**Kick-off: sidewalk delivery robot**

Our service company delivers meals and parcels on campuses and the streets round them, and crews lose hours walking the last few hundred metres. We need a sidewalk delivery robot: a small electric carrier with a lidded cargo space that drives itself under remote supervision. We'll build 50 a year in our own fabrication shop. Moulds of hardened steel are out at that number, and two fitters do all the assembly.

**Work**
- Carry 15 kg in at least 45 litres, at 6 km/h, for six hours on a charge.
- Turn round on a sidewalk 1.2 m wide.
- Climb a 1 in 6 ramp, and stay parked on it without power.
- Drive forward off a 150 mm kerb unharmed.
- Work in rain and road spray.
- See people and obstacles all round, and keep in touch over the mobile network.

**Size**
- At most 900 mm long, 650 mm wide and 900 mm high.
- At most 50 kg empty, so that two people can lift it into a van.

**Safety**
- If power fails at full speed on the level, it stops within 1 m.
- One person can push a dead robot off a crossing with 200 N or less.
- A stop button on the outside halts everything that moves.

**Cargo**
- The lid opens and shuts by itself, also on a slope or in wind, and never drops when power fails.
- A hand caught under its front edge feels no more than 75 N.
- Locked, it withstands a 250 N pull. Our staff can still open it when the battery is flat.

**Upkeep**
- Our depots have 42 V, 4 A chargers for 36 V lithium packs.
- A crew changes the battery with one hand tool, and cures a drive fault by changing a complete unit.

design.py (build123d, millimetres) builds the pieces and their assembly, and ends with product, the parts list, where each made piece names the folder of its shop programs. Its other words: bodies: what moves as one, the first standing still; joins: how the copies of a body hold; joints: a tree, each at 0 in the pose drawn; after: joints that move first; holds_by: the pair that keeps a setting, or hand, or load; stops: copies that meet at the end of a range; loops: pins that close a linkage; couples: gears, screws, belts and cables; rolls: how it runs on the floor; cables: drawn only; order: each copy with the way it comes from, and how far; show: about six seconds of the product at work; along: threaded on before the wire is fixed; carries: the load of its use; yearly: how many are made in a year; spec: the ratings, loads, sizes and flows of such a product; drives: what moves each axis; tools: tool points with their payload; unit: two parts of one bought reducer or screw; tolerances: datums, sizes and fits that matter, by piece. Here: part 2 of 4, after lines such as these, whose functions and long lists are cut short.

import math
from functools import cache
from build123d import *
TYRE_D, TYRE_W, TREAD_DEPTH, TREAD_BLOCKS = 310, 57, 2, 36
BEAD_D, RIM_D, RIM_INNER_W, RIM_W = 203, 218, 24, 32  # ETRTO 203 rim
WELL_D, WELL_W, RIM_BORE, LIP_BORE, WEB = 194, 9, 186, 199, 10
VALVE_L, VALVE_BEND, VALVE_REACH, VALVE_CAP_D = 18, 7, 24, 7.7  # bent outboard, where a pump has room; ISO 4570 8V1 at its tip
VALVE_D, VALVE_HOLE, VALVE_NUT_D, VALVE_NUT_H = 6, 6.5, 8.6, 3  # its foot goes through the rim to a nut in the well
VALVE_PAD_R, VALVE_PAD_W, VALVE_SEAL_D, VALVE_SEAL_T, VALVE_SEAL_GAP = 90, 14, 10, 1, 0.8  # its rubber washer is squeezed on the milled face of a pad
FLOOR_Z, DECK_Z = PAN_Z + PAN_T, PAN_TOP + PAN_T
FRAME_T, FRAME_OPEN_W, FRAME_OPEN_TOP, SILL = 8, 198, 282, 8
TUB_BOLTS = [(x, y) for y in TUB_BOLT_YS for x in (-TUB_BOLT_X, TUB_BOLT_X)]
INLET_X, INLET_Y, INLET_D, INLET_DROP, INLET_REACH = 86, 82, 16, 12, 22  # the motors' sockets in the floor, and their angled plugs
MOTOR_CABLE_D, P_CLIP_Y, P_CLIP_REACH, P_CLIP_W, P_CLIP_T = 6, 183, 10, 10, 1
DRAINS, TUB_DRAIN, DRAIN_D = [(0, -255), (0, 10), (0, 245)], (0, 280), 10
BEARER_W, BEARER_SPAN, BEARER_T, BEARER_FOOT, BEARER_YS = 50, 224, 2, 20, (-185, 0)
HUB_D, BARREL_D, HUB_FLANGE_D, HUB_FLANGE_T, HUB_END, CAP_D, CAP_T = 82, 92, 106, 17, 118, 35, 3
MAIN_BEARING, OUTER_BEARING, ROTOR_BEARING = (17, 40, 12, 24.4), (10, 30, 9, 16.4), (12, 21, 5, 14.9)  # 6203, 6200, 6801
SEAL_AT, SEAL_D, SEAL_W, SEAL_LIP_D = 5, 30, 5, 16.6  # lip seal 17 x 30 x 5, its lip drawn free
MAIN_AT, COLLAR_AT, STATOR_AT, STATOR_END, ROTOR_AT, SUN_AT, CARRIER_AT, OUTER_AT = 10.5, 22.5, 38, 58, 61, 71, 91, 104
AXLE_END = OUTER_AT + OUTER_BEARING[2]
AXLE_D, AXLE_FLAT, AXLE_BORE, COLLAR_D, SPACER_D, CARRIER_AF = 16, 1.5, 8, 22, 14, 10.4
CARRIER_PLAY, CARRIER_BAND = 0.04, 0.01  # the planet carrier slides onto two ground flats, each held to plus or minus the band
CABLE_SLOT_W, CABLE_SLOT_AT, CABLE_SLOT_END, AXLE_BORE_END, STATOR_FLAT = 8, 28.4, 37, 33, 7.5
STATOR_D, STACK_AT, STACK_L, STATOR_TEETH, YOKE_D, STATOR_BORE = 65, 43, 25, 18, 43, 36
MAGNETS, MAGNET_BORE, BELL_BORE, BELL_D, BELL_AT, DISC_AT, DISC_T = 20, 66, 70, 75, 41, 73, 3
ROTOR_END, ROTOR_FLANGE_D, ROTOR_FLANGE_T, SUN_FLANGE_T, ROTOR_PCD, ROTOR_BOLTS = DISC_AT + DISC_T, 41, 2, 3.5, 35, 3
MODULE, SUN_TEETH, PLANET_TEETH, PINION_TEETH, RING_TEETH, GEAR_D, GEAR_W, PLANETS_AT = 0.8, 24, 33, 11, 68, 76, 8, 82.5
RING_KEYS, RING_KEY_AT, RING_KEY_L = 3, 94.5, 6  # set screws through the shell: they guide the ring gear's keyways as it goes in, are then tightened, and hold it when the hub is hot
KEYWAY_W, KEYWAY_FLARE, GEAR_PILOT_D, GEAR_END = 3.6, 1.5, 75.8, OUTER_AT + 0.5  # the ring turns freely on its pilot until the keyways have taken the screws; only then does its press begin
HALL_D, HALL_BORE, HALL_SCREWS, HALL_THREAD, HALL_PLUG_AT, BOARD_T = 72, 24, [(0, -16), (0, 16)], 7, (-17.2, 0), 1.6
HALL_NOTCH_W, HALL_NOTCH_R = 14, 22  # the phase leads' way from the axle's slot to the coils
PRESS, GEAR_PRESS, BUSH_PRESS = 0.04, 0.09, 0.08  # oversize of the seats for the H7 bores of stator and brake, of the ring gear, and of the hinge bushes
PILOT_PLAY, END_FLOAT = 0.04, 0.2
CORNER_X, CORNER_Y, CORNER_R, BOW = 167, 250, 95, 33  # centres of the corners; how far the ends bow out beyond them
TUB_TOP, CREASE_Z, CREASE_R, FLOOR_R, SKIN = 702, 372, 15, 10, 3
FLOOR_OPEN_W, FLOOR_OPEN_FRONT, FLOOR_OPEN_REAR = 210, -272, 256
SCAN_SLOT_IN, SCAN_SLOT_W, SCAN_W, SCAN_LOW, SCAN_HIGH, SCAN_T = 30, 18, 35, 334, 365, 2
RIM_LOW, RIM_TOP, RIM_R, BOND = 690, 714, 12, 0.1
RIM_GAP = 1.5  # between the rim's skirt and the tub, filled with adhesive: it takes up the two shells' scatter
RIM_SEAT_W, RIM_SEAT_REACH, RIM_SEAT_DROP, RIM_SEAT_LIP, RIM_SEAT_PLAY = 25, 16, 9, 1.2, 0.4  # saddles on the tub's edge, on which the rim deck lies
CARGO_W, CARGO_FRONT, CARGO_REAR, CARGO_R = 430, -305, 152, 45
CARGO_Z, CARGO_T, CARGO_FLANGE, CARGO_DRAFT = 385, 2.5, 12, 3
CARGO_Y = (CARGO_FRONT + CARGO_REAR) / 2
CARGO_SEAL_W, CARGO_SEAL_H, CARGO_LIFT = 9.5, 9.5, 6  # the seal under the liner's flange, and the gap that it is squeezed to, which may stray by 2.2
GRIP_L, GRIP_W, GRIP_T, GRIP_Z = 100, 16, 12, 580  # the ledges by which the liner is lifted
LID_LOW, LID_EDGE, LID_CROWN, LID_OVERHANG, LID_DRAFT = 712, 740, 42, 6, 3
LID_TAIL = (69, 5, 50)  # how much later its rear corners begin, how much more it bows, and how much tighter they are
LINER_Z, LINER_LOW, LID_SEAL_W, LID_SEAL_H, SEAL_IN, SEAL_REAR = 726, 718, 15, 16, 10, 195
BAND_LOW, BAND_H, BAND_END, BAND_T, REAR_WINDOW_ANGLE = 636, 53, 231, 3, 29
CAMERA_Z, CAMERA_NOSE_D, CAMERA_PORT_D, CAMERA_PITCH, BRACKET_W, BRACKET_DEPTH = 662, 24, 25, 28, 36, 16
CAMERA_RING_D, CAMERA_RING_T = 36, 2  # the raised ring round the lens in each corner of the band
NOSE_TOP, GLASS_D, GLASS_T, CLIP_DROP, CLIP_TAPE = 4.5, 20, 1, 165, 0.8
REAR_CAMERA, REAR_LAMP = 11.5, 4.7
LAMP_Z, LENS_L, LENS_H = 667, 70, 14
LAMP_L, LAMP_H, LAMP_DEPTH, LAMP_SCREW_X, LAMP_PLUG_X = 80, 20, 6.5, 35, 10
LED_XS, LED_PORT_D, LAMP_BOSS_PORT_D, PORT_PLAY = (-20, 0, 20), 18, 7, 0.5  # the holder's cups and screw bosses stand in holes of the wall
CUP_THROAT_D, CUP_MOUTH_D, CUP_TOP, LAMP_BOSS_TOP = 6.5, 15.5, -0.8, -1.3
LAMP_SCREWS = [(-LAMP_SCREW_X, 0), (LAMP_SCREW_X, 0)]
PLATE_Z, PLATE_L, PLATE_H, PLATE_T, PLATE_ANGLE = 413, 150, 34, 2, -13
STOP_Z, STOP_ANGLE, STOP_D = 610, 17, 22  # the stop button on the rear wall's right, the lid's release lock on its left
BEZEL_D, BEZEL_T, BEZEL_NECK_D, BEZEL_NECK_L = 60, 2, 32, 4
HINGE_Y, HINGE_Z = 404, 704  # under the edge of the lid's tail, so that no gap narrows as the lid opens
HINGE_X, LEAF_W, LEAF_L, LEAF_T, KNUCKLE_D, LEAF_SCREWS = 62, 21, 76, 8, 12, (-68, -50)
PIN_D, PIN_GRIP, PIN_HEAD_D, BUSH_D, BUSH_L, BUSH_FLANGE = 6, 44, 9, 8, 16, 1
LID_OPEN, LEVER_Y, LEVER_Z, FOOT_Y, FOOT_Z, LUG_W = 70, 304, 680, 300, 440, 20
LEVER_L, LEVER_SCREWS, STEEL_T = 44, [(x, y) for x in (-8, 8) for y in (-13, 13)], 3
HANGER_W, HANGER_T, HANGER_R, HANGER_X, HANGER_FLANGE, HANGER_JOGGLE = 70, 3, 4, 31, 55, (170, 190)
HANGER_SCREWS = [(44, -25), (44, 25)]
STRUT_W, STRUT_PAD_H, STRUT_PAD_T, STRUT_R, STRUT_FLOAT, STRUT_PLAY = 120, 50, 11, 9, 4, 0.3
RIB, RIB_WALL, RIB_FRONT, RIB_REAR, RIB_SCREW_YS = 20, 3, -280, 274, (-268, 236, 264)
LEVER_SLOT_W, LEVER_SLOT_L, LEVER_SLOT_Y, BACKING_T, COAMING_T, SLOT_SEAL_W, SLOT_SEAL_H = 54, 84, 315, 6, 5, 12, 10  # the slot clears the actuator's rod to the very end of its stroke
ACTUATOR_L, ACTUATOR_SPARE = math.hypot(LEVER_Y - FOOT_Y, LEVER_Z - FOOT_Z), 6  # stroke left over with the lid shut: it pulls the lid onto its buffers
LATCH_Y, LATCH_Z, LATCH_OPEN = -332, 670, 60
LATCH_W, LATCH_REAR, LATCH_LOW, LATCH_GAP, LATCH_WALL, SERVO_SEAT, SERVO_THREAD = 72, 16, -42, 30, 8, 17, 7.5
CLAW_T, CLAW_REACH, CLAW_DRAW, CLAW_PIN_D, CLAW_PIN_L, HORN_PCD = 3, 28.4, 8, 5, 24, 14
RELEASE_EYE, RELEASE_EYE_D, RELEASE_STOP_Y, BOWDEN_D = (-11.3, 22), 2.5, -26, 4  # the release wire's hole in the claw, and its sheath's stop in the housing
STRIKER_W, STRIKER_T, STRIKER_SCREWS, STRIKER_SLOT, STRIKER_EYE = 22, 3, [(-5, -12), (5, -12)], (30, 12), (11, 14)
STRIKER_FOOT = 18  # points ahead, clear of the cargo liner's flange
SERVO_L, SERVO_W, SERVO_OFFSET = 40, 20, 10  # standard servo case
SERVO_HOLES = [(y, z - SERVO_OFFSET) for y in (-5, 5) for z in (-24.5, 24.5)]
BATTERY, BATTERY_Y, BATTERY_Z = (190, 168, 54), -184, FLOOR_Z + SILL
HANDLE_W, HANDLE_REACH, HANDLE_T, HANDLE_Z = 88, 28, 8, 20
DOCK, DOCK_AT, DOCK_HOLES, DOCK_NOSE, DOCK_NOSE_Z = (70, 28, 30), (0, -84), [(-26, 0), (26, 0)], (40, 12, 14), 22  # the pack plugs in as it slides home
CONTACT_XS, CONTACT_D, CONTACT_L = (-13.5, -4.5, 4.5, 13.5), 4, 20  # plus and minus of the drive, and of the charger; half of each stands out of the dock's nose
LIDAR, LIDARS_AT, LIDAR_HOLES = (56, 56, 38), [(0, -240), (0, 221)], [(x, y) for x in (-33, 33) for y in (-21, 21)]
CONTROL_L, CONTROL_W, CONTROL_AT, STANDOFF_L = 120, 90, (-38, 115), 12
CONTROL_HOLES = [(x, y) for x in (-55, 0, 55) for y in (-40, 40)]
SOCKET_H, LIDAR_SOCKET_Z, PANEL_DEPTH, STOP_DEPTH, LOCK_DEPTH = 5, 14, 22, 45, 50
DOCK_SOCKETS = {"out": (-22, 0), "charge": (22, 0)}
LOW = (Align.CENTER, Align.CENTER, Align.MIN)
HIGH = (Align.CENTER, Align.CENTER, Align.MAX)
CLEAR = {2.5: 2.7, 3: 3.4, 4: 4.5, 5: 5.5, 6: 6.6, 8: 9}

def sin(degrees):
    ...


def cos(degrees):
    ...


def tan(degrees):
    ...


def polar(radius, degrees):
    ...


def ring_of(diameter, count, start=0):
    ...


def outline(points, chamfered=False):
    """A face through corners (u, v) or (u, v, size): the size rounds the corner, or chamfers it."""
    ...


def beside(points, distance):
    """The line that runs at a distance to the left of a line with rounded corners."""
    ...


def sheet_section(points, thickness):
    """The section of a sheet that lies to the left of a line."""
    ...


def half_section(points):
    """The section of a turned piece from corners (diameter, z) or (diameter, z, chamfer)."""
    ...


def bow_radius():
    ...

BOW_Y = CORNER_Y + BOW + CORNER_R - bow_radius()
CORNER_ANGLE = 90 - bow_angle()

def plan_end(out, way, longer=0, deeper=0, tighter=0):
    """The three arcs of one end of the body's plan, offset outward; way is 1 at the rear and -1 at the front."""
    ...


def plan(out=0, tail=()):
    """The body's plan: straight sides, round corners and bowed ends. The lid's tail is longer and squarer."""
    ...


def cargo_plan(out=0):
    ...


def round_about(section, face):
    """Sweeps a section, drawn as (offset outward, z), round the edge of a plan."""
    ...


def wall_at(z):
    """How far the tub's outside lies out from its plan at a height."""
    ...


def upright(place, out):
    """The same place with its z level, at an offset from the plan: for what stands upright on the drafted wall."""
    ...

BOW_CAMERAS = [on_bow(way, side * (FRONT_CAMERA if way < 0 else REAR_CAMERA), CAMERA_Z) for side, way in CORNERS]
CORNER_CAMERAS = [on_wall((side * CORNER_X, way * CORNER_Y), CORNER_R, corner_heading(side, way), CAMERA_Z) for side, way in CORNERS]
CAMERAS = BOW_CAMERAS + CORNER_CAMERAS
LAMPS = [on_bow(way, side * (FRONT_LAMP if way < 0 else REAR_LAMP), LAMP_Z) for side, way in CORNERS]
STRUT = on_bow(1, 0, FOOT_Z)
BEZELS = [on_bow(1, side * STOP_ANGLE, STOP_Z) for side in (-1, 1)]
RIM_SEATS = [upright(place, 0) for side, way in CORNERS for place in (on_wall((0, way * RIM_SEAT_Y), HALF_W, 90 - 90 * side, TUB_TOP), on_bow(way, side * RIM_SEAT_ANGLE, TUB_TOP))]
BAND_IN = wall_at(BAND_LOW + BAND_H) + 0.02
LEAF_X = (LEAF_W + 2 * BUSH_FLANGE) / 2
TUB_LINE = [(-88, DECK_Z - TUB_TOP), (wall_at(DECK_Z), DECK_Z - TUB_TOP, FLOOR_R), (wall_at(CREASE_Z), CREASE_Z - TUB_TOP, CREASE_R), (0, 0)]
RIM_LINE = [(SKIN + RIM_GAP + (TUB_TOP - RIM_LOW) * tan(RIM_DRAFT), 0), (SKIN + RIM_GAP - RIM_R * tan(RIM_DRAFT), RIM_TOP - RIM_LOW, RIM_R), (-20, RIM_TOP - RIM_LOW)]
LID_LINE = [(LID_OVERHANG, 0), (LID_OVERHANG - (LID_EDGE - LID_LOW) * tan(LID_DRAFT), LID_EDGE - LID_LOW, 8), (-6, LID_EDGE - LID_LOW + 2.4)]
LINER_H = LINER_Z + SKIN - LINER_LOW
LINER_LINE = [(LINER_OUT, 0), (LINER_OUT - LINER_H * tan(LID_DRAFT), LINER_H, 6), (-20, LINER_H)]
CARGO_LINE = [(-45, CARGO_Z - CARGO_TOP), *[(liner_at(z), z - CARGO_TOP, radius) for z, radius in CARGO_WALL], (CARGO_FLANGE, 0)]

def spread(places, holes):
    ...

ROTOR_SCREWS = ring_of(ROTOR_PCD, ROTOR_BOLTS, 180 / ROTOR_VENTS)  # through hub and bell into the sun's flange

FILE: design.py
def make_tyre():
    r, casing = TYRE_W / 2, 5
    centre, bead, lip = TYRE_D / 2 - r, BEAD_D / 2 - 2.1, RIM_INNER_W / 2  # the bead as moulded: the rim squeezes it
    on = lambda radius, angle: (centre + radius * cos(angle), radius * sin(angle))
    with BuildPart() as tyre:
        with BuildSketch(Plane.XZ):
            with BuildLine():
                crown = ThreePointArc(on(r, -125), on(r, 0), on(r, 125))
                inside = ThreePointArc(on(r - casing, -120), on(r - casing, 0), on(r - casing, 120))
                for s, end in ((-1, 0), (1, 1)):
                    Polyline(crown @ end, (RIM_D / 2 + 0.2, s * (lip + 5)), (RIM_D / 2 + 0.2, s * lip), (bead, s * lip), (bead, s * (lip - 6)), (RIM_D / 2 + 4, s * (lip - 5)), inside @ end)
            make_face()
        revolve(axis=Axis.Z)

        def groove(start, end, arc):
            corners = [on(r + 1, start), on(r - TREAD_DEPTH, start), on(r - TREAD_DEPTH, end), on(r + 1, end)]
            wire = Wire([Edge.make_line(*corners[:2]), Edge.make_three_point_arc(corners[1], on(r - TREAD_DEPTH, (start + end) / 2), corners[2]),
                         Edge.make_line(*corners[2:]), Edge.make_three_point_arc(corners[3], on(r + 1, (start + end) / 2), corners[0])])
            return Solid.revolve(Plane.XZ * Face(wire), arc, Axis.Z)

        pitch = 360 / TREAD_BLOCKS
        rows = ((8, 38, 0), (-38, -8, 0.5), (42, 78, 0.5), (-78, -42, 0))
        with PolarLocations(0, TREAD_BLOCKS):
            add([groove(start, end, pitch / 6).rotate(Axis.Z, (shift + 0.1) * pitch) for start, end, shift in rows], mode=Mode.SUBTRACT)
    return tyre.part


VALVE_SEAT = WELL_D / 2 - VALVE_PAD_R + VALVE_SEAL_GAP


def make_valve():
    """Its nut draws its shoulder and rubber washer against the rim's pad."""
    neck, turn = VALVE_CAP_D - 1, VALVE_BEND - VALVE_L
    with BuildPart() as valve:
        revolve(half_section([(0, VALVE_NUT_H + 1), (VALVE_D, VALVE_NUT_H + 1, 0.5), (VALVE_D, -VALVE_SEAT), (VALVE_SEAL_D, -VALVE_SEAT), (VALVE_SEAL_D, -VALVE_SEAT - 3, 1),
                              (neck, -VALVE_SEAT - 3), (neck, turn), (0, turn)]), Axis.Z)
        with BuildSketch(Plane.XY.offset(turn)):
            Circle(neck / 2)
        revolve(axis=Axis((-VALVE_BEND, 0, turn), (0, 1, 0)), revolution_arc=90)
        with BuildSketch(Plane.ZY.shift_origin((0, 0, -VALVE_L)).offset(VALVE_BEND)):
            Circle(VALVE_CAP_D / 2)
        extrude(amount=VALVE_REACH - VALVE_BEND)
    return valve.part


def make_stator_core():
    with BuildPart() as core:
        with BuildSketch(Plane.XY.offset(STACK_AT)):
            Circle(STATOR_D / 2)
            Circle(STATOR_D / 2 - 1.5, mode=Mode.SUBTRACT)
            with PolarLocations(STATOR_D / 2, STATOR_TEETH, start_angle=180 / STATOR_TEETH):
                Rectangle(5, 2, mode=Mode.SUBTRACT)
            with PolarLocations((STATOR_D + YOKE_D) / 4 - 0.5, STATOR_TEETH):
                Rectangle((STATOR_D - YOKE_D) / 2, 3.6)
            Circle(YOKE_D / 2)
        extrude(amount=STACK_L)
        with Locations((0, 0, STATOR_END)):
            Cylinder(STATOR_BORE / 2, STACK_L, align=LOW, mode=Mode.SUBTRACT)
        with BuildSketch(Plane.XY.offset(STATOR_AT)):  # the hub's nose, and two posts for the Hall board
            Circle(COLLAR_D / 2)
            with Locations(HALL_SCREWS):
                Circle(3)
        extrude(amount=STACK_AT - STATOR_AT)
        with BuildSketch():
            Circle(MAIN_BEARING[0] / 2)
            split(bisect_by=Plane.YZ.offset(STATOR_FLAT + PILOT_PLAY), keep=Keep.BOTTOM)
        extrude(amount=AXLE_END, mode=Mode.SUBTRACT)
        with Locations([(*at, STATOR_AT) for at in HALL_SCREWS]):
            Cylinder(2.5 / 2, HALL_THREAD, align=LOW, mode=Mode.SUBTRACT)
    return core.part


def make_stator_winding():
    with BuildPart() as coil:
        with BuildSketch(Plane.YZ.offset(YOKE_D / 2 + 0.3)):
            with Locations((0, STACK_AT + STACK_L / 2)):
                Rectangle(7.2, STACK_L + 6)
                Rectangle(3.6, STACK_L, mode=Mode.SUBTRACT)
        extrude(amount=8.5)
    with BuildPart() as winding:
        with BuildSketch(Plane.XY.offset(STACK_AT + STACK_L + 2)):  # the links from coil to coil
            Circle(YOKE_D / 2 + 4.5)
            Circle(YOKE_D / 2 + 0.5, mode=Mode.SUBTRACT)
        extrude(amount=2)
        with PolarLocations(0, STATOR_TEETH):
            add(coil.part)
    return winding.part


def make_magnet_ring():
    with BuildPart() as ring:
        with BuildSketch(Plane.XY.offset(BELL_AT)):
            Circle(BELL_BORE / 2 - 0.05)
            Circle(MAGNET_BORE / 2, mode=Mode.SUBTRACT)
            with PolarLocations(MAGNET_BORE / 2, MAGNETS):
                Rectangle(2, 1, mode=Mode.SUBTRACT)
        extrude(amount=STACK_L + 3)
    return ring.part


def make_sun_gear():
    """The gears are drawn at their pitch circles"""
    pilot, start, flange, teeth, end = ROTOR_BEARING[1] - PILOT_PLAY, SUN_AT + END_FLOAT, ROTOR_END + SUN_FLANGE_T, PLANETS_AT - 0.5, CARRIER_AT - 0.5
    with BuildPart() as sun:
        revolve(half_section([(18.5, start), (pilot, start, 0.3), (pilot, ROTOR_END), (ROTOR_FLANGE_D + 2, ROTOR_END), (ROTOR_FLANGE_D + 2, flange), (pilot, flange), (pilot, teeth),
                              (MODULE * SUN_TEETH, teeth), (MODULE * SUN_TEETH, end), (15, end), (15, start + 1), (18.5, start + 1)]), Axis.Z)
        with Locations(ROTOR_SCREWS):
            Hole(3 / 2, end)
    return sun.part


def make_planet_carrier():
    with BuildPart() as carrier:
        plate = CARRIER_AT + GEAR_W + 0.5
        revolve(half_section([(0, CARRIER_AT), (22, CARRIER_AT), (22, plate), (55, plate), (55, OUTER_AT - 0.7), (15, OUTER_AT - 0.7), (15, OUTER_AT), (0, OUTER_AT)]), Axis.Z)
        with PolarLocations(MODULE * (SUN_TEETH + PLANET_TEETH) / 2, 3):
            with Locations((0, 0, PLANETS_AT)):
                Cylinder(MODULE * PLANET_TEETH / 2 - 0.2, GEAR_W - 0.5, align=LOW)
                Cylinder(MODULE * PINION_TEETH / 2 - 0.2, 2 * GEAR_W + 0.5, align=LOW)
                Cylinder(3, 2 * GEAR_W + 2, align=LOW)
        with BuildSketch(Plane.XY.offset(CARRIER_AT)):
            Circle(ROTOR_BEARING[0] / 2 + 0.02)
            Rectangle(CARRIER_AF + CARRIER_PLAY, 20, mode=Mode.INTERSECT)
        extrude(amount=OUTER_AT - CARRIER_AT, mode=Mode.SUBTRACT)
    return carrier.part


def make_ring_gear():
    """The ring, with its pilot and the steel cup that keeps the grease and the planets in it. A sleeve on the cup's rim presses the set into the empty shell."""
    floor, cup, end, teeth, skirt = PLANETS_AT - 2, 0.8, CARRIER_AT + GEAR_W, MODULE * RING_TEETH, GEAR_D - 9
    flank = [(KEYWAY_W / 2, RING_KEY_AT - 2.5), (KEYWAY_W / 2, GEAR_END - KEYWAY_FLARE), (KEYWAY_W / 2 + KEYWAY_FLARE, GEAR_END)]
    keyway = Solid.extrude(Plane.YZ * outline(flank + [(-u, v) for u, v in flank[::-1]]), (RING_KEY_L, 0, 0))
    with BuildPart() as ring:
        revolve(half_section([(22, floor), (GEAR_D, floor, 0.3), (GEAR_D, end - 0.5), (GEAR_PILOT_D, end), (GEAR_PILOT_D, GEAR_END, 0.5), (skirt, GEAR_END), (skirt, end), (teeth, end),
                              (teeth, CARRIER_AT), (GEAR_D - 2 * cup, CARRIER_AT), (GEAR_D - 2 * cup, floor + cup), (22, floor + cup)]), Axis.Z)
        with PolarLocations(HUB_D / 2 - BOND - RING_KEY_L, RING_KEYS):
            add(keyway, mode=Mode.SUBTRACT)
    return ring.part


def bush(bore, diameter, length):
    with BuildPart() as ring:
        with BuildSketch():
            Circle(diameter / 2)
            Circle(bore / 2, mode=Mode.SUBTRACT)
        extrude(amount=length)
    return ring.part


def inner_ring(bearing):
    return bush(bearing[0], bearing[3], bearing[2])


def outer_ring(bearing):
    return bush(bearing[3] + 0.1, bearing[1], bearing[2])


def make_lip_seal():
    with BuildPart() as seal:
        revolve(half_section([(SEAL_LIP_D, 0), (SEAL_D, 0, 0.3), (SEAL_D, SEAL_W), (26, SEAL_W), (26, 1.5), (20, 1.5), (20, 4), (SEAL_LIP_D, 4)]), Axis.Z)
    return seal.part


def make_hall_board():
    with BuildPart() as board:
        with BuildSketch():
            Circle(HALL_D / 2)
            Circle(HALL_BORE / 2, mode=Mode.SUBTRACT)
            RectangleRounded(HALL_NOTCH_R, HALL_NOTCH_W, 2, align=(Align.MIN, Align.CENTER), mode=Mode.SUBTRACT)
            with Locations(HALL_SCREWS):
                Circle(CLEAR[2.5] / 2, mode=Mode.SUBTRACT)
        extrude(amount=BOARD_T)
    return board.part


# ---------------------------------------------------------------- body

def floor_opening():
    x = FLOOR_OPEN_W / 2
    return outline([(u, v, 20) for u, v in ((x, FLOOR_OPEN_FRONT), (x, FLOOR_OPEN_REAR), (-x, FLOOR_OPEN_REAR), (-x, FLOOR_OPEN_FRONT))])


def scan_slot(way, width=SCAN_SLOT_W):
    """The slot through which a lidar looks out, or the window over it, in plan."""
    outer, inner = (plan_end(-SCAN_SLOT_IN + s * width / 2, way) for s in (1, -1))
    tips = [Edge.make_three_point_arc(a, (a + b) / 2 - Vector(0, way * width / 2), b) for a, b in ((outer[0] @ 0, inner[0] @ 0), (outer[-1] @ 1, inner[-1] @ 1))]
    return Face(Wire(outer + inner + tips))


LED_PORTS = [lamp * Pos(x, 0, 0) for lamp in LAMPS for x in LED_XS]
LAMP_BOSS_PORTS = [lamp * Pos(*at) for lamp in LAMPS for at in LAMP_SCREWS]


def make_tub():
    floor = DECK_Z - TUB_TOP
    with BuildPart() as tub:
        add(round_about(sheet_section(TUB_LINE, SKIN), plan()))
        extrude(Pos(0, 0, floor) * plan(TUB_LINE[0][0]), SKIN)
        split(bisect_by=Plane.XY.offset(-BOND), keep=Keep.BOTTOM)
        extrude([Pos(0, 0, floor) * face for face in (floor_opening(), scan_slot(-1), scan_slot(1))], CREASE_Z - DECK_Z, dir=(0, 0, 1), mode=Mode.SUBTRACT)
        with Locations([(x, y, floor) for x, y in TUB_BOLTS]):
            Hole(7 / 2, 2 * SKIN)
        with Locations((*TUB_DRAIN, floor)):
            Hole(DRAIN_D / 2, 2 * SKIN)
        with Locations([Pos(0, 0, -TUB_TOP) * place for place in BEZELS]):
            Hole(BEZEL_NECK_D / 2 + 0.5, 3 * SKIN)
        with Locations([Pos(0, 0, -TUB_TOP) * place for place in CAMERAS]):
            Hole(CAMERA_PORT_D / 2, 3 * SKIN)
        with Locations([Pos(0, 0, -TUB_TOP) * place for place in LED_PORTS]):
            Hole(LED_PORT_D / 2, 3 * SKIN)
        with Locations([Pos(0, 0, -TUB_TOP) * place for place in LAMP_BOSS_PORTS]):
            Hole(LAMP_BOSS_PORT_D / 2, 3 * SKIN)
    return tub.part


def hinge_screws(x):
    return [(side * x, HINGE_Y + y) for side in (-1, 1) for y in LEAF_SCREWS]


DECK_HINGE_SCREWS, LID_HINGE_SCREWS = hinge_screws(HINGE_X - LEAF_X), hinge_screws(HINGE_X + LEAF_X)
LID_LEVER_SCREWS = spread([(0, LEVER_Y)], LEVER_SCREWS)
LID_STRIKER_SCREWS = spread([(0, LATCH_Y)], STRIKER_SCREWS)
DECK_HANGER_SCREWS = [(side * x, FOOT_Y + side * y) for side in (1, -1) for x, y in HANGER_SCREWS]
RIB_SCREWS = [(0, y) for y in RIB_SCREW_YS]


def rim_openings():
    with BuildSketch() as openings:
        with Locations((0, CARGO_Y)):
            add(cargo_plan())
        with Locations((0, LEVER_SLOT_Y)):
            RectangleRounded(LEVER_SLOT_W, LEVER_SLOT_L, 5)
        with Locations((0, LATCH_Y)):
            RectangleRounded(*STRIKER_SLOT, 3.5)
    return openings.sketch


def make_rim_deck():
    top = RIM_TOP - RIM_LOW
    with BuildPart() as deck:
        add(round_about(sheet_section(RIM_LINE, SKIN), plan()))
        extrude(Pos(0, 0, top - SKIN) * plan(RIM_LINE[-1][0]), SKIN)
        split(bisect_by=Plane.XY, keep=Keep.TOP)
        extrude(rim_openings(), top, mode=Mode.SUBTRACT)
        with Locations(DECK_HINGE_SCREWS):
            Hole(CLEAR[5] / 2, top)
    return deck.part


def rim_seat_section():
    """Across the wall, from the top of its outside: the slot sits on the tub's edge, the flat carries the deck, and slope and lip centre its skirt."""
    top, inside, lip = RIM_TOP - SKIN - TUB_TOP, -SKIN - RIM_SEAT_PLAY, RIM_SEAT_LIP
    slot = [(inside, -RIM_SEAT_DROP, 1), (inside, 0), (0, 0), (0, -RIM_SEAT_DROP / 2)]
    back = [(RIM_GAP + SKIN - RIM_R, top), (-RIM_SEAT_REACH, top), (-RIM_SEAT_REACH, top - SKIN), (inside - SKIN, -RIM_SEAT_DROP)]
    return Plane.ZY * outline([*slot, (lip, -RIM_SEAT_DROP / 2), (lip, lip), *back], chamfered=True)


def make_rim_seat():
    with BuildPart() as seat:
        extrude(rim_seat_section(), RIM_SEAT_W / 2, both=True)
    return seat.part


def make_rim_bond():
    """A bead 8 across is laid on the tub's edge; the rim deck, coming down on its seats, squeezes it into its corner and down the skirt."""
    edge, inside, seat = TUB_TOP - BOND - RIM_LOW, beside(RIM_LINE, SKIN), make_rim_seat()
    with BuildSketch() as section:
        add(outline([(wall_at(RIM_LOW), 0), (inside[0][0], 0), *inside[1:], (inside[-1][0], edge), (wall_at(RIM_LOW + edge), edge)]))
        split(bisect_by=Plane.YZ.offset(-SKIN), keep=Keep.TOP)
    with BuildPart() as bead:
        add(round_about(section.face(), plan()))
        with Locations([Pos(0, 0, -RIM_LOW) * place for place in RIM_SEATS]):
            add(seat, mode=Mode.SUBTRACT)
    return bead.part


LINER_SCREWS = [(0, y - CARGO_Y) for y in BEARER_YS]


def make_cargo_liner():
    with BuildPart() as liner:
        add(round_about(sheet_section(CARGO_LINE, CARGO_T), cargo_plan()))
        extrude(Pos(0, 0, CARGO_LINE[0][1]) * cargo_plan(CARGO_LINE[0][0]), CARGO_T)
        with Locations(LINER_SCREWS):
            Hole(CLEAR[5] / 2 + 0.5)
    return liner.part


GRIP_SECTION = [(0, 0), (GRIP_W, 0), (GRIP_W, GRIP_T / 2), (0, GRIP_T)]


def make_liner_grip():
    with BuildPart() as grip:
        with BuildSketch(Plane.XZ):
            add(outline(GRIP_SECTION))
        extrude(amount=GRIP_L / 2, both=True)
    return grip.part


def make_liner_seal():
    """Hollow; drawn solid, and of its free height only what lies under the top of the liner's flange"""
    with BuildPart() as seal:
        with BuildSketch():
            add(cargo_plan(1 + CARGO_SEAL_W))
            add(cargo_plan(1), mode=Mode.SUBTRACT)
        extrude(amount=min(CARGO_SEAL_H, CARGO_LIFT + CARGO_T - BOND))
    return seal.part


def lid_body(line):
    """The solid under a skirt's line and the crown that rises from its end."""
    low, (out, edge) = line[0][1], line[-1]
    top = plan(out, LID_TAIL)
    with BuildPart() as body:
        add(round_about(outline([*line, (-40, edge), (-40, low)]), plan(0, LID_TAIL)))
        extrude(Pos(0, 0, low) * plan(-40, LID_TAIL), edge - low)
        loft([Pos(0, 0, edge + LID_CROWN * (1 - s * s)) * top.scale(s, about=(0, 0, 0)) for s in (1, 0.81, 0.62, 0.43, 0.24, 0.05)])
    return body.part


def make_lid_skin():
    with BuildPart() as skin:
        add(lid_body(LID_LINE))
        add(lid_body(beside(LID_LINE, SKIN)), mode=Mode.SUBTRACT)
    return skin.part


def make_lid_liner():
    with BuildPart() as liner:
        add(round_about(sheet_section(LINER_LINE, SKIN), plan(0, LID_TAIL)))
        extrude(Pos(0, 0, LINER_H - SKIN) * plan(LINER_LINE[-1][0], LID_TAIL), SKIN)
        split(bisect_by=Plane.XY, keep=Keep.TOP)
        for places, screw in ((LID_HINGE_SCREWS + LID_LEVER_SCREWS, 5), (LID_STRIKER_SCREWS, 4)):
            with Locations(places):
                Hole(CLEAR[screw] / 2, LINER_H)
    return liner.part


def make_lid_seal():
    """Runs round the cargo liner and the latch. Both lid seals are hollow, and drawn solid at their free height"""
    with BuildPart() as seal:
        with BuildSketch() as loop:
            add(plan(-SEAL_IN))
            split(bisect_by=Plane.XZ.offset(-SEAL_REAR), keep=Keep.TOP)
            fillet(loop.vertices().group_by(Axis.Y)[-1], CARGO_R)
            offset(amount=-LID_SEAL_W, mode=Mode.SUBTRACT)
        extrude(amount=-LID_SEAL_H)
    return seal.part


def slot_frame(width, height):
    with BuildPart() as frame:
        with BuildSketch():
            RectangleRounded(LEVER_SLOT_W + 2 * width, LEVER_SLOT_L + 2 * width, 5 + width)
            RectangleRounded(LEVER_SLOT_W, LEVER_SLOT_L, 5, mode=Mode.SUBTRACT)
        extrude(amount=height)
    return frame.part


def make_slot_coaming():
    """With its seal in the lid, it keeps the rain from the slot of the lid's lever."""
    return slot_frame(SLOT_SEAL_W, COAMING_T)


def scan_line(past=0):
    """The tub's slope under a lidar window, a glue line off it."""
    return [(wall_at(z) + BOND, z - SCAN_LOW) for z in (SCAN_HIGH + past, SCAN_LOW - past)]


def make_lidar_window():
    with BuildPart() as window:
        add(round_about(sheet_section(scan_line(4), SCAN_T), plan()))
        extrude(scan_slot(-1, SCAN_W), SCAN_HIGH - SCAN_LOW, dir=(0, 0, 1), mode=Mode.INTERSECT)
    return window.part


def lens_pocket():
    with BuildSketch() as pocket:
        RectangleRounded(LENS_L + 0.4, LENS_H + 0.4, 2.2)
    return pocket.sketch


def make_front_band():
    down = Pos(0, 0, -BAND_LOW)
    with BuildPart() as band:
        with BuildSketch():
            add(plan(BAND_IN + BAND_T))
            add(plan(BAND_IN), mode=Mode.SUBTRACT)
        extrude(amount=BAND_H)
        split(bisect_by=Plane.XZ.offset(BAND_END), keep=Keep.TOP)
        with Locations([down * upright(place, BAND_IN) for place in BOW_CAMERAS[:2] + CORNER_CAMERAS[:2]]):
            Hole(CAMERA_PORT_D / 2, 2 * BAND_T)
        for place in LAMPS[:2]:
            extrude(down * upright(place, BAND_IN) * lens_pocket(), 2 * BAND_T, both=True, mode=Mode.SUBTRACT)
    return band.part


def curved(radius, angle, height, thickness):
    """A strip bent about the upright y, with the middle of its hollow face at the origin and its back toward +z."""
    section = Plane.ZY * outline([(radius, -height / 2), (radius + thickness, -height / 2), (radius + thickness, height / 2), (radius, height / 2)])
    return Solid.revolve(section.rotate(Axis.Y, -angle / 2), angle, Axis.Y).translate((0, 0, -radius))


BAND_Z = BAND_LOW + BAND_H / 2
BAND_R = bow_radius() + BAND_IN
PLATE_R = bow_radius() + wall_at(PLATE_Z) + BOND


def make_corner_window():
    with BuildPart() as window:
        add(curved(CORNER_R + BAND_IN, CORNER_ANGLE, BAND_H, BAND_T))
        with Locations((0, CAMERA_Z - BAND_Z)):
            Hole(CAMERA_PORT_D / 2, 2 * BAND_T)
    return window.part


def make_rear_window():
    along = lambda angle, z: Pos(0, z - BAND_Z, -BAND_R) * Rot(0, angle, 0) * Pos(0, 0, BAND_R)
    with BuildPart() as window:
        add(curved(BAND_R, REAR_WINDOW_ANGLE, BAND_H, BAND_T))
        for side in (-1, 1):
            with Locations(along(side * REAR_CAMERA, CAMERA_Z)):
                Hole(CAMERA_PORT_D / 2, 2 * BAND_T)
            extrude(along(side * REAR_LAMP, LAMP_Z) * lens_pocket(), 2 * BAND_T, both=True, mode=Mode.SUBTRACT)
    return window.part


def curved_plate(radius, length, height, thickness):
    with BuildPart() as plate:
        add(curved(radius, 20, height + 2, thickness))
        with BuildSketch():
            RectangleRounded(length, height, 2)
        extrude(amount=10, both=True, mode=Mode.INTERSECT)
    return plate.part


def make_lamp_lens():
    return curved_plate(BAND_R, LENS_L, LENS_H, BAND_T)


def make_name_plate():
    return curved_plate(PLATE_R, PLATE_L, PLATE_H, PLATE_T)


CAMERA_SCREWS = [(s * CAMERA_PITCH / 2, s * CAMERA_PITCH / 2) for s in (-1, 1)]


def wall_pad(radius, length, height, depth):
    """The section of a block that lies against the inside of the tub's wall, where the plan has that radius."""
    inside = radius + wall_at(CAMERA_Z) - SKIN - BOND
    section = Face(Wire([Edge.make_three_point_arc(*[(x, math.sqrt(inside**2 - x * x) - inside - SKIN - BOND) for x in (-length / 2, 0, length / 2)]),
                         *Wire.make_polygon([(s * length / 2, z) for s, z in ((1, math.sqrt(inside**2 - length**2 / 4) - inside - SKIN - BOND), (1, -depth), (-1, -depth),
                                                                              (-1, math.sqrt(inside**2 - length**2 / 4) - inside - SKIN - BOND))], close=False).edges()]))
    return Plane.XZ.offset(-height / 2) * section


def camera_bracket(radius):
    with BuildPart() as bracket:
        extrude(wall_pad(radius, BRACKET_W, BRACKET_W, BRACKET_DEPTH), BRACKET_W, dir=(0, -1, 0))
        revolve(half_section([(0, -8), (CAMERA_NOSE_D, -8), (CAMERA_NOSE_D, NOSE_TOP, 0.8), (GLASS_D + 2 * BOND, NOSE_TOP),
                              (GLASS_D + 2 * BOND, NOSE_TOP - GLASS_T), (0, NOSE_TOP - GLASS_T)]), Axis.Z)
        Hole(14.6 / 2, BRACKET_DEPTH)  # for an M12 lens
        with Locations((0, 0, -BRACKET_DEPTH)):
            Box(19, 19, 7, align=LOW, mode=Mode.SUBTRACT)
            with Locations(CAMERA_SCREWS):
                Cylinder(1.7 / 2, 7, align=LOW, mode=Mode.SUBTRACT)
    return bracket.part


def make_camera_bracket():
    return camera_bracket(bow_radius())


def make_corner_bracket():
    return camera_bracket(CORNER_R)


CAMERA_RING_R = CORNER_R + BAND_IN + BAND_T


def make_camera_ring():
    """Stands round a corner camera's nose, and guards its edge."""
    with BuildPart() as ring:
        add(curved(CAMERA_RING_R, CORNER_ANGLE, BAND_H, CAMERA_RING_T))
        Cylinder(CAMERA_RING_D / 2, 4 * BAND_T, mode=Mode.INTERSECT)
        Hole(CAMERA_PORT_D / 2, 2 * BAND_T)
    return ring.part


def make_wall_bezel():
    """Gives the stop button or the release lock a flat panel of one thickness in the curved wall."""
    radius = bow_radius() + wall_at(STOP_Z) + BOND
    with BuildPart() as bezel:
        revolve(half_section([(0, -BEZEL_T), (BEZEL_D, -BEZEL_T), (BEZEL_D, BEZEL_T, 1), (0, BEZEL_T)]), Axis.Z)
        with Locations(Pos(0, 0, BOND - radius) * Rot(90, 0, 0)):
            Cylinder(radius, 2 * BEZEL_D, mode=Mode.SUBTRACT)
        with Locations((0, 0, -BEZEL_NECK_L)):
            Cylinder(BEZEL_NECK_D / 2, BEZEL_NECK_L + 1, align=LOW)
        Hole((STOP_D + 0.3) / 2)  # IEC 60947-5-1
    return bezel.part

def make_camera():
    with BuildPart() as camera:
        Box(32, 32, BOARD_T, align=HIGH)
        with GridLocations(CAMERA_PITCH, CAMERA_PITCH, 2, 2):
            Hole(2.4 / 2)
        Box(17, 17, 6, align=LOW)
        revolve(half_section([(0, 6), (14, 6), (14, BRACKET_DEPTH + 2.3, 0.5), (10, BRACKET_DEPTH + 2.3), (10, BRACKET_DEPTH + 1.8), (0, BRACKET_DEPTH + 2.8)]), Axis.Z)
        with Locations((0, 0, -BOARD_T)):
            Box(10, 6, SOCKET_H, align=HIGH)
    return camera.part


CLIP_W, CLIP_TAPE_W, CLIP_BASE, CLIP_EYE = 18, 10, 1.5, (12, 5)


def make_cable_clip():
    with BuildPart() as clip:
        Box(CLIP_W, CLIP_W, CLIP_BASE, align=LOW)
        with BuildSketch(Plane.XZ):  # its foam tape fills the hollow of the wall
            with BuildLine():
                x = CLIP_TAPE_W / 2
                tape = SagittaArc((x, BOND - CLIP_TAPE), (-x, BOND - CLIP_TAPE), BOND)
                Polyline(tape @ 1, (-x, 0), (x, 0), tape @ 0)
            make_face()
        extrude(amount=CLIP_W / 2, both=True)
        with BuildSketch(Plane.XZ):
            with Locations((0, CLIP_BASE + CLIP_EYE[1] / 2)):
                RectangleRounded(CLIP_EYE[0] + 3, CLIP_EYE[1] + 3, 2)
                RectangleRounded(*CLIP_EYE, 0.8, mode=Mode.SUBTRACT)
        extrude(amount=4, both=True)
    return clip.part


def make_lamp_holder():
    """Holds the LEDs close behind the lens, each in a shallow white reflector cup."""
    with BuildPart() as holder:
        extrude(wall_pad(bow_radius(), LAMP_L, LAMP_H + 4, LAMP_DEPTH), LAMP_H + 4, dir=(0, -1, 0))
        with Locations([(x, 0, -LAMP_DEPTH) for x in LED_XS]):
            Cylinder((LED_PORT_D - PORT_PLAY) / 2, LAMP_DEPTH + CUP_TOP, align=LOW)
            Cone(CUP_THROAT_D / 2, CUP_MOUTH_D / 2, LAMP_DEPTH + CUP_TOP, align=LOW, mode=Mode.SUBTRACT)
        with Locations([(*at, -LAMP_DEPTH) for at in LAMP_SCREWS]):
            Cylinder((LAMP_BOSS_PORT_D - PORT_PLAY) / 2, LAMP_DEPTH + LAMP_BOSS_TOP, align=LOW)
            Hole(1.7 / 2)
    return holder.part


def make_lamp_board():
    with BuildPart() as board:
        with BuildSketch():
            Rectangle(LAMP_L, LAMP_H)
            with Locations(LAMP_SCREWS):
                Circle(2.4 / 2, mode=Mode.SUBTRACT)
        extrude(amount=BOARD_T)
    return board.part


def make_tail_board():
    """The same bare board, for red LEDs."""
    return make_lamp_board()


# ---------------------------------------------------------------- lid drive and latch

DECK_LEAF, LID_LEAF = RIM_TOP - HINGE_Z, LINER_Z - LEAF_T - HINGE_Z  # the leaves' undersides, above the pin


def leaf_outline(low):
    """A leaf seen along its pin: cranked down from its plate, past the rim and inside the lid's skirt."""
    r, high = KNUCKLE_D / 2, low + LEAF_T
    return outline([(-LEAF_L, low), (-KNUCKLE_D - low, low, 3.5), (-r, -r, r), (r, -r, r), (r, r, r), (1 - r, r, 3.5), (1 - high, high, 3), (-LEAF_L, high)])


BUSH_DRILL, BUSH_REAMED, BUSH_DRILLED = BUSH_D - 0.2, BUSH_L + 0.5, BUSH_L + 1.5


def cranked_leaf(low, side):
    """Its blind bore opens toward that side, where the other leaf covers it."""
    room = [(0, 0), (BUSH_D + 0.6, 0), (BUSH_D, -0.3), (BUSH_D, -BUSH_REAMED), (BUSH_DRILL, -BUSH_REAMED), (BUSH_DRILL, -BUSH_DRILLED), (0, -BUSH_DRILLED - BUSH_DRILL / 2 / tan(70))]
    with BuildPart() as leaf:
        extrude(Plane.YZ * leaf_outline(low), LEAF_W / 2, both=True)
        with Locations(along_x(side * LEAF_W / 2, 0, 0, side)):
            add(Solid.revolve(half_section(room), 360, Axis.Z), mode=Mode.SUBTRACT)
        with Locations([(0, y) for y in LEAF_SCREWS]):
            Hole(CLEAR[5] / 2)
    return leaf.part


def make_hinge_leaf():
    return cranked_leaf(DECK_LEAF, 1)


def make_right_hinge_leaf():
    return mirror(make_hinge_leaf(), Plane.YZ)


def make_lid_leaf():
    return cranked_leaf(LID_LEAF, -1)


def make_right_lid_leaf():
    return mirror(make_lid_leaf(), Plane.YZ)


BUSH_BORE, BUSH_FLANGE_D = 6.2, 11


def hinge_bush_line():
    return [(BUSH_FLANGE_D, -BUSH_FLANGE + 0.05), (BUSH_FLANGE_D, 0), (BUSH_D + BUSH_PRESS, 0), (BUSH_D + BUSH_PRESS, BUSH_L, 0.3)]


def make_hinge_bush():
    line = hinge_bush_line()
    with BuildPart() as sleeve:
        revolve(half_section([(BUSH_BORE, line[0][1]), *line, (BUSH_BORE, line[-1][1])]), Axis.Z)
    return sleeve.part


CLIP_AT, CLIP_GROOVE_D, CLIP_GROOVE_W = PIN_GRIP + 0.2, 5, 0.8  # for DIN 6799 5


def pivot_pin_line():
    return [(PIN_HEAD_D, -2), (PIN_HEAD_D, 0), (PIN_D - 0.02, 0), (PIN_D - 0.02, CLIP_AT + 2.5, 0.6)]


def make_pivot_pin():
    line = pivot_pin_line()
    with BuildPart() as pin:
        revolve(half_section([(0, line[0][1]), *line, (0, line[-1][1])]), Axis.Z)
        with BuildSketch(Plane.XY.offset(CLIP_AT)):
            Circle(PIN_D)
            Circle(CLIP_GROOVE_D / 2, mode=Mode.SUBTRACT)
        extrude(amount=CLIP_GROOVE_W, mode=Mode.SUBTRACT)
    return pin.part


PIN_SPACER_D, PIN_SPACER_L, PIN_HOLE = 12, (PIN_GRIP - LUG_W) / 2 - STEEL_T - 0.2, 6.2


def make_pin_spacer():
    with BuildPart() as spacer:
        revolve(half_section([(PIN_HOLE, 0), (PIN_SPACER_D, 0), (PIN_SPACER_D, PIN_SPACER_L, 0.3), (PIN_HOLE, PIN_SPACER_L)]), Axis.Z)
    return spacer.part


def backing_plate(half, holes, slot=False):
    """half: the corners of its left side, from front to rear; holes: places by thread."""
    with BuildPart() as plate:
        with BuildSketch():
            add(outline([(x, y, 6) for x, y in half + [(-x, y) for x, y in half[::-1]]]))
            for thread, places in holes.items():
                with Locations(places):
                    Circle(thread / 2, mode=Mode.SUBTRACT)
            if slot:
                with Locations((0, LEVER_SLOT_Y)):
                    RectangleRounded(LEVER_SLOT_W, LEVER_SLOT_L, 5, mode=Mode.SUBTRACT)
        extrude(amount=BACKING_T)
    return plate.part


DECK_BACKING_HOLES = {5: DECK_HINGE_SCREWS + DECK_HANGER_SCREWS}
LID_BACKING_HOLES = {5: LID_HINGE_SCREWS + LID_LEVER_SCREWS + RIB_SCREWS[1:]}
STRIKER_BACKING_HOLES = {4: LID_STRIKER_SCREWS, 5: RIB_SCREWS[:1]}


def make_deck_backing():
    return backing_plate([(70, 248), (70, 363)], DECK_BACKING_HOLES, slot=True)


def make_lid_backing():
    return backing_plate([(22, 226), (88, 320), (88, 366)], LID_BACKING_HOLES)


def make_striker_backing():
    return backing_plate([(80, -362), (80, -338), (16, -296), (16, -258)], STRIKER_BACKING_HOLES)


RIB_ACCESS_D = 10.5


def make_lid_rib():
    """Carries the lid's weight back to the lever and the hinges."""
    with BuildPart() as rib:
        with BuildSketch(Plane.XZ.offset(-RIB_REAR)):
            Rectangle(RIB, RIB)
            Rectangle(RIB - 2 * RIB_WALL, RIB - 2 * RIB_WALL, mode=Mode.SUBTRACT)
        extrude(amount=RIB_REAR - RIB_FRONT)
        with Locations([(*at, RIB / 2) for at in RIB_SCREWS]):
            CounterBoreHole(CLEAR[5] / 2, RIB_ACCESS_D / 2, RIB / 2)
    return rib.part


def make_lid_lever():
    """Two of them, with their flanges toward each other, make a fork for the actuator's rod."""
    x, drop, tip = PIN_GRIP / 2, LINER_Z - LEVER_Z, -10
    half = [(10, tip, 7), (LEVER_L / 2, drop - 16), (LEVER_L / 2, drop)]
    with BuildPart() as lever:
        extrude(Plane.XZ * sheet_section([(x, tip), (x, drop, 2 * STEEL_T), (0.5, drop)], STEEL_T), LEVER_L / 2, both=True)
        extrude(Plane.YZ * outline(half + [(-p[0], *p[1:]) for p in half[::-1]]), x, mode=Mode.INTERSECT)
        with Locations(Plane.YZ):
            Hole(PIN_HOLE / 2)
        with Locations([(*at, drop) for at in LEVER_SCREWS if at[0] > 0]):
            Hole(CLEAR[5] / 2, STEEL_T)
    return lever.part


BACKING_Z = RIM_TOP - SKIN - BACKING_T


def make_actuator_hanger():
    """Two of them hang the actuator's foot from the hinges' plate, one on each side of its thrust."""
    x, top, (low, high), tip = PIN_GRIP / 2, BACKING_Z - FOOT_Z - HANGER_T, HANGER_JOGGLE, 12
    line = [(x, -tip), (x, low, HANGER_R), (HANGER_X, high, HANGER_R + HANGER_T), (HANGER_X, top, HANGER_R), (HANGER_FLANGE, top)]
    half = [(tip - 2, -tip, 6), (HANGER_W / 2, low - 20), (HANGER_W / 2, top + 2 * HANGER_T)]
    with BuildPart() as hanger:
        extrude(Plane.XZ * sheet_section(line, HANGER_T), HANGER_W / 2, both=True)
        extrude(Plane.YZ * outline(half + [(-p[0], *p[1:]) for p in half[::-1]]), HANGER_FLANGE, mode=Mode.INTERSECT)
        with Locations(Plane.YZ):
            Hole(PIN_HOLE / 2)
        with Locations([(*at, top) for at in HANGER_SCREWS]):
            Hole(CLEAR[5] / 2, HANGER_T)
    return hanger.part


def make_foot_strut():
    """Props the actuator's foot on the rear wall, so that the lid's weight doesn't twist the rim deck. Its open slots find the pin at any height."""
    pin = Plane(STRUT).to_local_coords(Vector(0, FOOT_Y, FOOT_Z))
    x, back = PIN_GRIP / 2 - HANGER_T - STRUT_PLAY, -STRUT_PAD_T + 1
    half = [(x, pin.Z - STRUT_R), (x, pin.Z + 2 * STRUT_R), (STRUT_W / 2 - 10, back)]
    with BuildPart() as strut:
        extrude(wall_pad(bow_radius(), STRUT_W, STRUT_PAD_H, STRUT_PAD_T), STRUT_PAD_H, dir=(0, -1, 0))
        extrude(Plane.XZ.offset(-pin.Y - STRUT_R + 1) * outline(half + [(-u, v) for u, v in half[::-1]]), 2 * STRUT_R + STRUT_FLOAT - 1, dir=(0, -1, 0))
        with Locations((0, pin.Y, pin.Z)):
            Box(LUG_W + 2 * STRUT_PLAY, 4 * STRUT_R, 3 * STRUT_R, mode=Mode.SUBTRACT)
        with BuildSketch(Plane.YZ.shift_origin((0, pin.Y, pin.Z))):
            with Locations((STRUT_R - STRUT_FLOAT, 0)):
                SlotCenterToCenter(2 * STRUT_R, PIN_HOLE + 0.2)
        extrude(amount=x, both=True, mode=Mode.SUBTRACT)
    return strut.part


ROD_D = LUG_W


def make_actuator_case():
    with BuildPart() as case:
        with BuildSketch(Plane.XY.offset(12)):
            with Locations((0, 18)):
                RectangleRounded(34, 70, 12)
        extrude(amount=30)
        with BuildSketch(Plane.XY.offset(42)):
            RectangleRounded(28, 28, 6)
            Circle(ROD_D / 2 + 0.1, mode=Mode.SUBTRACT)
        extrude(amount=ACTUATOR_L - 68)
        with Locations((0, 35, 42)):
            Cylinder(16, 70, align=LOW)
        with BuildSketch(Plane.YZ):
            with Locations((0, 5)):
                SlotCenterToCenter(10, 18, rotation=90)
            Circle(PIN_HOLE / 2, mode=Mode.SUBTRACT)
        extrude(amount=LUG_W / 2, both=True)
    return case.part


def make_actuator_rod():
    with BuildPart() as rod:
        revolve(half_section([(0, 43 + ACTUATOR_SPARE), (ROD_D, 43 + ACTUATOR_SPARE), (ROD_D, ACTUATOR_L + 9, 1), (0, ACTUATOR_L + 9)]), Axis.Z)
        with Locations(Plane.YZ.shift_origin((0, 0, ACTUATOR_L))):
            Hole(PIN_HOLE / 2)
    return rod.part


SERVO_FACE, SERVO_TAB, HORN_HOLES = 7, 2.5, ring_of(HORN_PCD, 2)
CLAW_PIN_AT, CLAW_BOSS_AT, RELEASE_X = CLAW_T / 2 - 0.2 - CLAW_PIN_L, -4, -2.5


def make_latch_housing():
    """Sits in the corner between rim deck and front wall. The claw's pin takes a pull on the lid, not the servo's shaft."""
    top, inner, ahead, wing = RIM_TOP - SKIN - LATCH_Z, LATCH_GAP / 2, 50, 6
    reach = lambda z: bow_radius() + wall_at(LATCH_Z + z) - SKIN - BOND
    slab = lambda x0, x1, y0, y1, z0, z1: Solid.make_box(abs(x1 - x0), y1 - y0, z1 - z0).translate((min(x0, x1), y0, z0))
    within = Pos(0, -BOW_Y - LATCH_Y, 0) * Solid.revolve(Plane.XZ * outline([(0, LATCH_LOW), (reach(LATCH_LOW), LATCH_LOW), (reach(top - 10), top - 10), (reach(top) - 8, top), (0, top)]), 360, Axis.Z)
    with BuildPart() as housing:
        for side in (-1, 1):  # the cheeks, and the wings that are bonded to deck and wall
            add(slab(side * inner, side * (inner + LATCH_WALL), -ahead, LATCH_REAR, LATCH_LOW, top))
            add(slab(side * inner, side * LATCH_W / 2, -ahead, LATCH_REAR - 2, top - wing, top))
            add(slab(side * inner, side * LATCH_W / 2, -ahead, -35, LATCH_LOW, top))
        add(slab(-inner, inner, RELEASE_STOP_Y - 6, LATCH_REAR, LATCH_LOW, LATCH_LOW + wing))
        add(slab(SERVO_SEAT - SERVO_THREAD, inner, -LATCH_REAR, LATCH_REAR, LATCH_LOW, 19))
        add(slab(-inner, CLAW_BOSS_AT, -12, 12, -10, 14))
        add(within, mode=Mode.INTERSECT)
        with Locations(Pos(RELEASE_X, RELEASE_STOP_Y, LATCH_LOW) * Rot(180, 0, 0)):  # the stop for the release cable's sheath
            CounterBoreHole(2 / 2, BOWDEN_D / 2 + 0.2, wing / 2, wing)
        with BuildSketch(Plane.YZ):  # the servo's window
            with Locations((0, -SERVO_OFFSET)):
                RectangleRounded(SERVO_W + 1, SERVO_L + 1, 1)
        extrude(amount=SERVO_SEAT, mode=Mode.SUBTRACT)
        with BuildSketch(Plane.YZ.offset(SERVO_SEAT)):
            with Locations((0, -SERVO_OFFSET)):
                Rectangle(SERVO_W + 1, 57)
        extrude(amount=LATCH_WALL, mode=Mode.SUBTRACT)
        with BuildSketch(Plane.YZ):
            with Locations(SERVO_HOLES):
                Circle(2.3 / 2)
        extrude(amount=SERVO_SEAT, mode=Mode.SUBTRACT)
        with BuildSketch(Plane.YZ):  # the pin's seat, and the way to the claw's screws
            Circle(CLAW_PIN_D / 2 + BOND)
            with Locations(HORN_HOLES):
                Circle(6.2 / 2)
        extrude(amount=-LATCH_W, mode=Mode.SUBTRACT)
    return housing.part


def make_servo_case():
    with BuildPart() as case:
        with BuildSketch(Plane.YZ.offset(SERVO_FACE)):
            with Locations((0, -SERVO_OFFSET)):
                RectangleRounded(SERVO_W, SERVO_L, 1.5)
        extrude(amount=37)
        with BuildSketch(Plane.YZ.offset(SERVO_SEAT)):
            with Locations((0, -SERVO_OFFSET)):
                Rectangle(SERVO_W - 1, 55)
            with Locations(SERVO_HOLES):
                Circle(CLEAR[3] / 2, mode=Mode.SUBTRACT)
        extrude(amount=SERVO_TAB)
        with Locations(Plane.YZ.offset(SERVO_FACE)):
            Cylinder(3.05, 6, align=LOW, mode=Mode.SUBTRACT)
    return case.part


def make_servo_horn():
    with BuildPart() as horn:
        with BuildSketch(Plane.YZ.offset(CLAW_T / 2)):
            Circle(10)
            with Locations(HORN_HOLES):
                Circle(3 / 2, mode=Mode.SUBTRACT)
        extrude(amount=3.5)
        with Locations(Plane.YZ.offset(CLAW_T / 2)):
            Cylinder(3, SERVO_FACE + 4.4, align=LOW)
    return horn.part


CLAW_BORE = CLAW_PIN_D + 0.1


def make_claw():
    """The striker bears straight above the pin, on an arc about it: a pull on the lid doesn't turn the claw."""
    tip = CLAW_REACH + CLAW_DRAW
    with BuildPart() as claw:
        with BuildSketch():
            with BuildLine():
                throat = CenterArc((0, 0), CLAW_REACH, 86, 18)
                ramp = ThreePointArc(throat @ 0, polar(CLAW_REACH + CLAW_DRAW / 2, 66), polar(tip, 46))  # draws the lid down on its seal
                back = ThreePointArc(polar(tip + 2, 47), polar(tip + 1, 85), polar(tip, 120))
                Line(ramp @ 1, back @ 0)
                Polyline(back @ 1, (-11, -2), (-4, 0), throat @ 1)
            make_face()
            Circle(11.5)
            Circle(CLAW_BORE / 2, mode=Mode.SUBTRACT)
            with Locations(HORN_HOLES):
                Circle(CLEAR[3] / 2, mode=Mode.SUBTRACT)
            with Locations(RELEASE_EYE):
                Circle(RELEASE_EYE_D / 2, mode=Mode.SUBTRACT)
        extrude(amount=CLAW_T)
    return claw.part


def make_striker():
    top, bar = LINER_Z - LATCH_Z, CLAW_REACH - 0.4
    with BuildPart() as striker:
        line = [(STRIKER_T / 2, bar - 6), (STRIKER_T / 2, top, STRIKER_T + 4), (-STRIKER_FOOT, top)]
        extrude(Plane.YZ * sheet_section(line, STRIKER_T), STRIKER_W / 2, both=True)
        fillet(striker.edges().filter_by(Axis.Y).group_by(Axis.Z)[0], 4)
        with BuildSketch(Plane.XZ):
            with Locations((0, bar + STRIKER_EYE[1] / 2)):
                RectangleRounded(*STRIKER_EYE, 1.5)
        extrude(amount=STRIKER_T, both=True, mode=Mode.SUBTRACT)
        with Locations([(*at, top) for at in STRIKER_SCREWS]):
            Hole(CLEAR[4] / 2, STRIKER_T)
    return striker.part


# ---------------------------------------------------------------- electrics

def make_controller_board():
    with BuildPart() as board:
        with BuildSketch():
            Rectangle(CONTROL_L, CONTROL_W)
            with Locations(CONTROL_HOLES):
                Circle(3.2 / 2, mode=Mode.SUBTRACT)
        extrude(amount=BOARD_T)
    return board.part


UNIT_THREAD, EAR_T = 9, 3


def boxed_unit(size, sockets, fins=None):
    """A bought unit in its case, with keyed sockets and perhaps fins (count, length, height) on top."""
    with BuildPart() as unit:
        with BuildSketch():
            RectangleRounded(*size[:2], 3)
        extrude(amount=size[2])
        for at in sockets.values():
            with Locations((*at, size[2])):
                Box(11, 9, SOCKET_H, align=LOW)
        if fins:
            with Locations((0, 0, size[2])):
                with GridLocations(6, 0, fins[0], 1):
                    Box(2, *fins[1:], align=LOW)
    return unit.part


def floor_unit(size, holes, *more):
    """Tapped underneath, for screws through the chassis floor."""
    with BuildPart() as unit:
        add(boxed_unit(size, *more))
        with Locations(holes):
            Cylinder(4 / 2, UNIT_THREAD, align=LOW, mode=Mode.SUBTRACT)
    return unit.part


def deck_unit(size, holes, *more):
    """With ears, for screws from above."""
    with BuildPart() as unit:
        add(boxed_unit(size, *more))
        with BuildSketch():
            with Locations(holes):
                RectangleRounded(12, 12, 2)
                Circle(CLEAR[3] / 2, mode=Mode.SUBTRACT)
        extrude(amount=EAR_T)
    return unit.part


def make_lidar():
    with BuildPart() as lidar:
        add(deck_unit(LIDAR, LIDAR_HOLES, {}))
        revolve(half_section([(0, LIDAR[2]), (50, LIDAR[2]), (48, LIDAR[2] + 22, 2), (0, LIDAR[2] + 22)]), Axis.Z)
        with Locations((0, LIDAR[1] / 2, LIDAR_SOCKET_Z)):
            Box(11, 2 * SOCKET_H, 8)
    return lidar.part


def make_battery():
    with BuildPart() as battery:
        Box(*BATTERY, align=LOW)
        fillet(battery.edges(), 2.5)
        with BuildSketch(Plane.XY.offset(HANDLE_Z)):
            with Locations((0, -BATTERY[1] / 2)):
                RectangleRounded(HANDLE_W, 2 * HANDLE_REACH, HANDLE_T + 3)
                RectangleRounded(HANDLE_W - HANDLE_T, 2 * (HANDLE_REACH - HANDLE_T), 4, mode=Mode.SUBTRACT)
        extrude(amount=HANDLE_T / 2, both=True)
        with Locations((0, BATTERY[1] / 2, DOCK_NOSE_Z - SILL)):  # its live sockets lie in a recess
            Box(DOCK_NOSE[0] + 1, 2 * DOCK_NOSE[1], DOCK_NOSE[2] + 1, mode=Mode.SUBTRACT)
            with Locations([Pos(x, 0, 0) * Rot(-90, 0, 0) for x in CONTACT_XS]):
                Hole(CONTACT_D / 2, DOCK_NOSE[1] + CONTACT_L / 2)
    return battery.part


CONTACTS = [Pos(x, CONTACT_L / 2 - DOCK[1] / 2 - DOCK_NOSE[1], DOCK_NOSE_Z) * Rot(90, 0, 0) for x in CONTACT_XS]


def make_battery_dock():
    with BuildPart() as dock:
        add(floor_unit(DOCK, DOCK_HOLES, DOCK_SOCKETS))
        with Locations((0, -DOCK[1] / 2, DOCK_NOSE_Z)):
            Box(*DOCK_NOSE, align=(Align.CENTER, Align.MAX, Align.CENTER))
        chamfer(dock.edges().group_by(Axis.Y)[0], 2.5)
        with Locations(CONTACTS):
            Cylinder((CONTACT_D - 0.2) / 2, CONTACT_L, align=LOW, mode=Mode.SUBTRACT)
    return dock.part


def panel_unit(head, neck, depth):
    """A panel switch or socket: its head (diameter, z) stands before the panel at z = 0, its threaded neck goes through."""
    with BuildPart() as unit:
        revolve(half_section([(0, -depth), (neck - 3, -depth), (neck - 3, -12), (neck, -12), (neck, 0), *head, (0, head[-1][1])]), Axis.Z)
    return unit.part


def key_unit(head, neck, depth):
    with BuildPart() as unit:
        add(panel_unit([(head, 0), (head, 3, 1)], neck, depth))
        with Locations((0, 0, 3)):
            Box(2, 8, 6, mode=Mode.SUBTRACT)
    return unit.part


def make_motor_socket():
    """With its angled plug, which leads the cable off along the floor."""
    with BuildPart() as unit:
        add(panel_unit([(20, 0), (20, 3), (15, 3), (15, INLET_DROP + 6, 2)], INLET_D, PANEL_DEPTH))
        with BuildSketch(Plane.ZX.shift_origin((0, 0, INLET_DROP))):
            Circle(MOTOR_CABLE_D / 2 + 2)
        extrude(amount=INLET_REACH)
    return unit.part


P_CLIP_DROP = MOTOR_CABLE_D / 2 + P_CLIP_T


def make_p_clip():
    with BuildPart() as clip:
        with BuildSketch(Plane.XZ):
            with Locations((P_CLIP_REACH, P_CLIP_DROP)):
                Circle(P_CLIP_DROP)
            with Locations((-P_CLIP_W / 2, 0)):
                Rectangle(P_CLIP_REACH + P_CLIP_W / 2, 2 * P_CLIP_T, align=(Align.MIN, Align.MIN))
            with Locations((P_CLIP_REACH, P_CLIP_DROP)):
                Circle(MOTOR_CABLE_D / 2, mode=Mode.SUBTRACT)
        extrude(amount=P_CLIP_W / 2, both=True)
        Hole(CLEAR[4] / 2)
    return clip.part
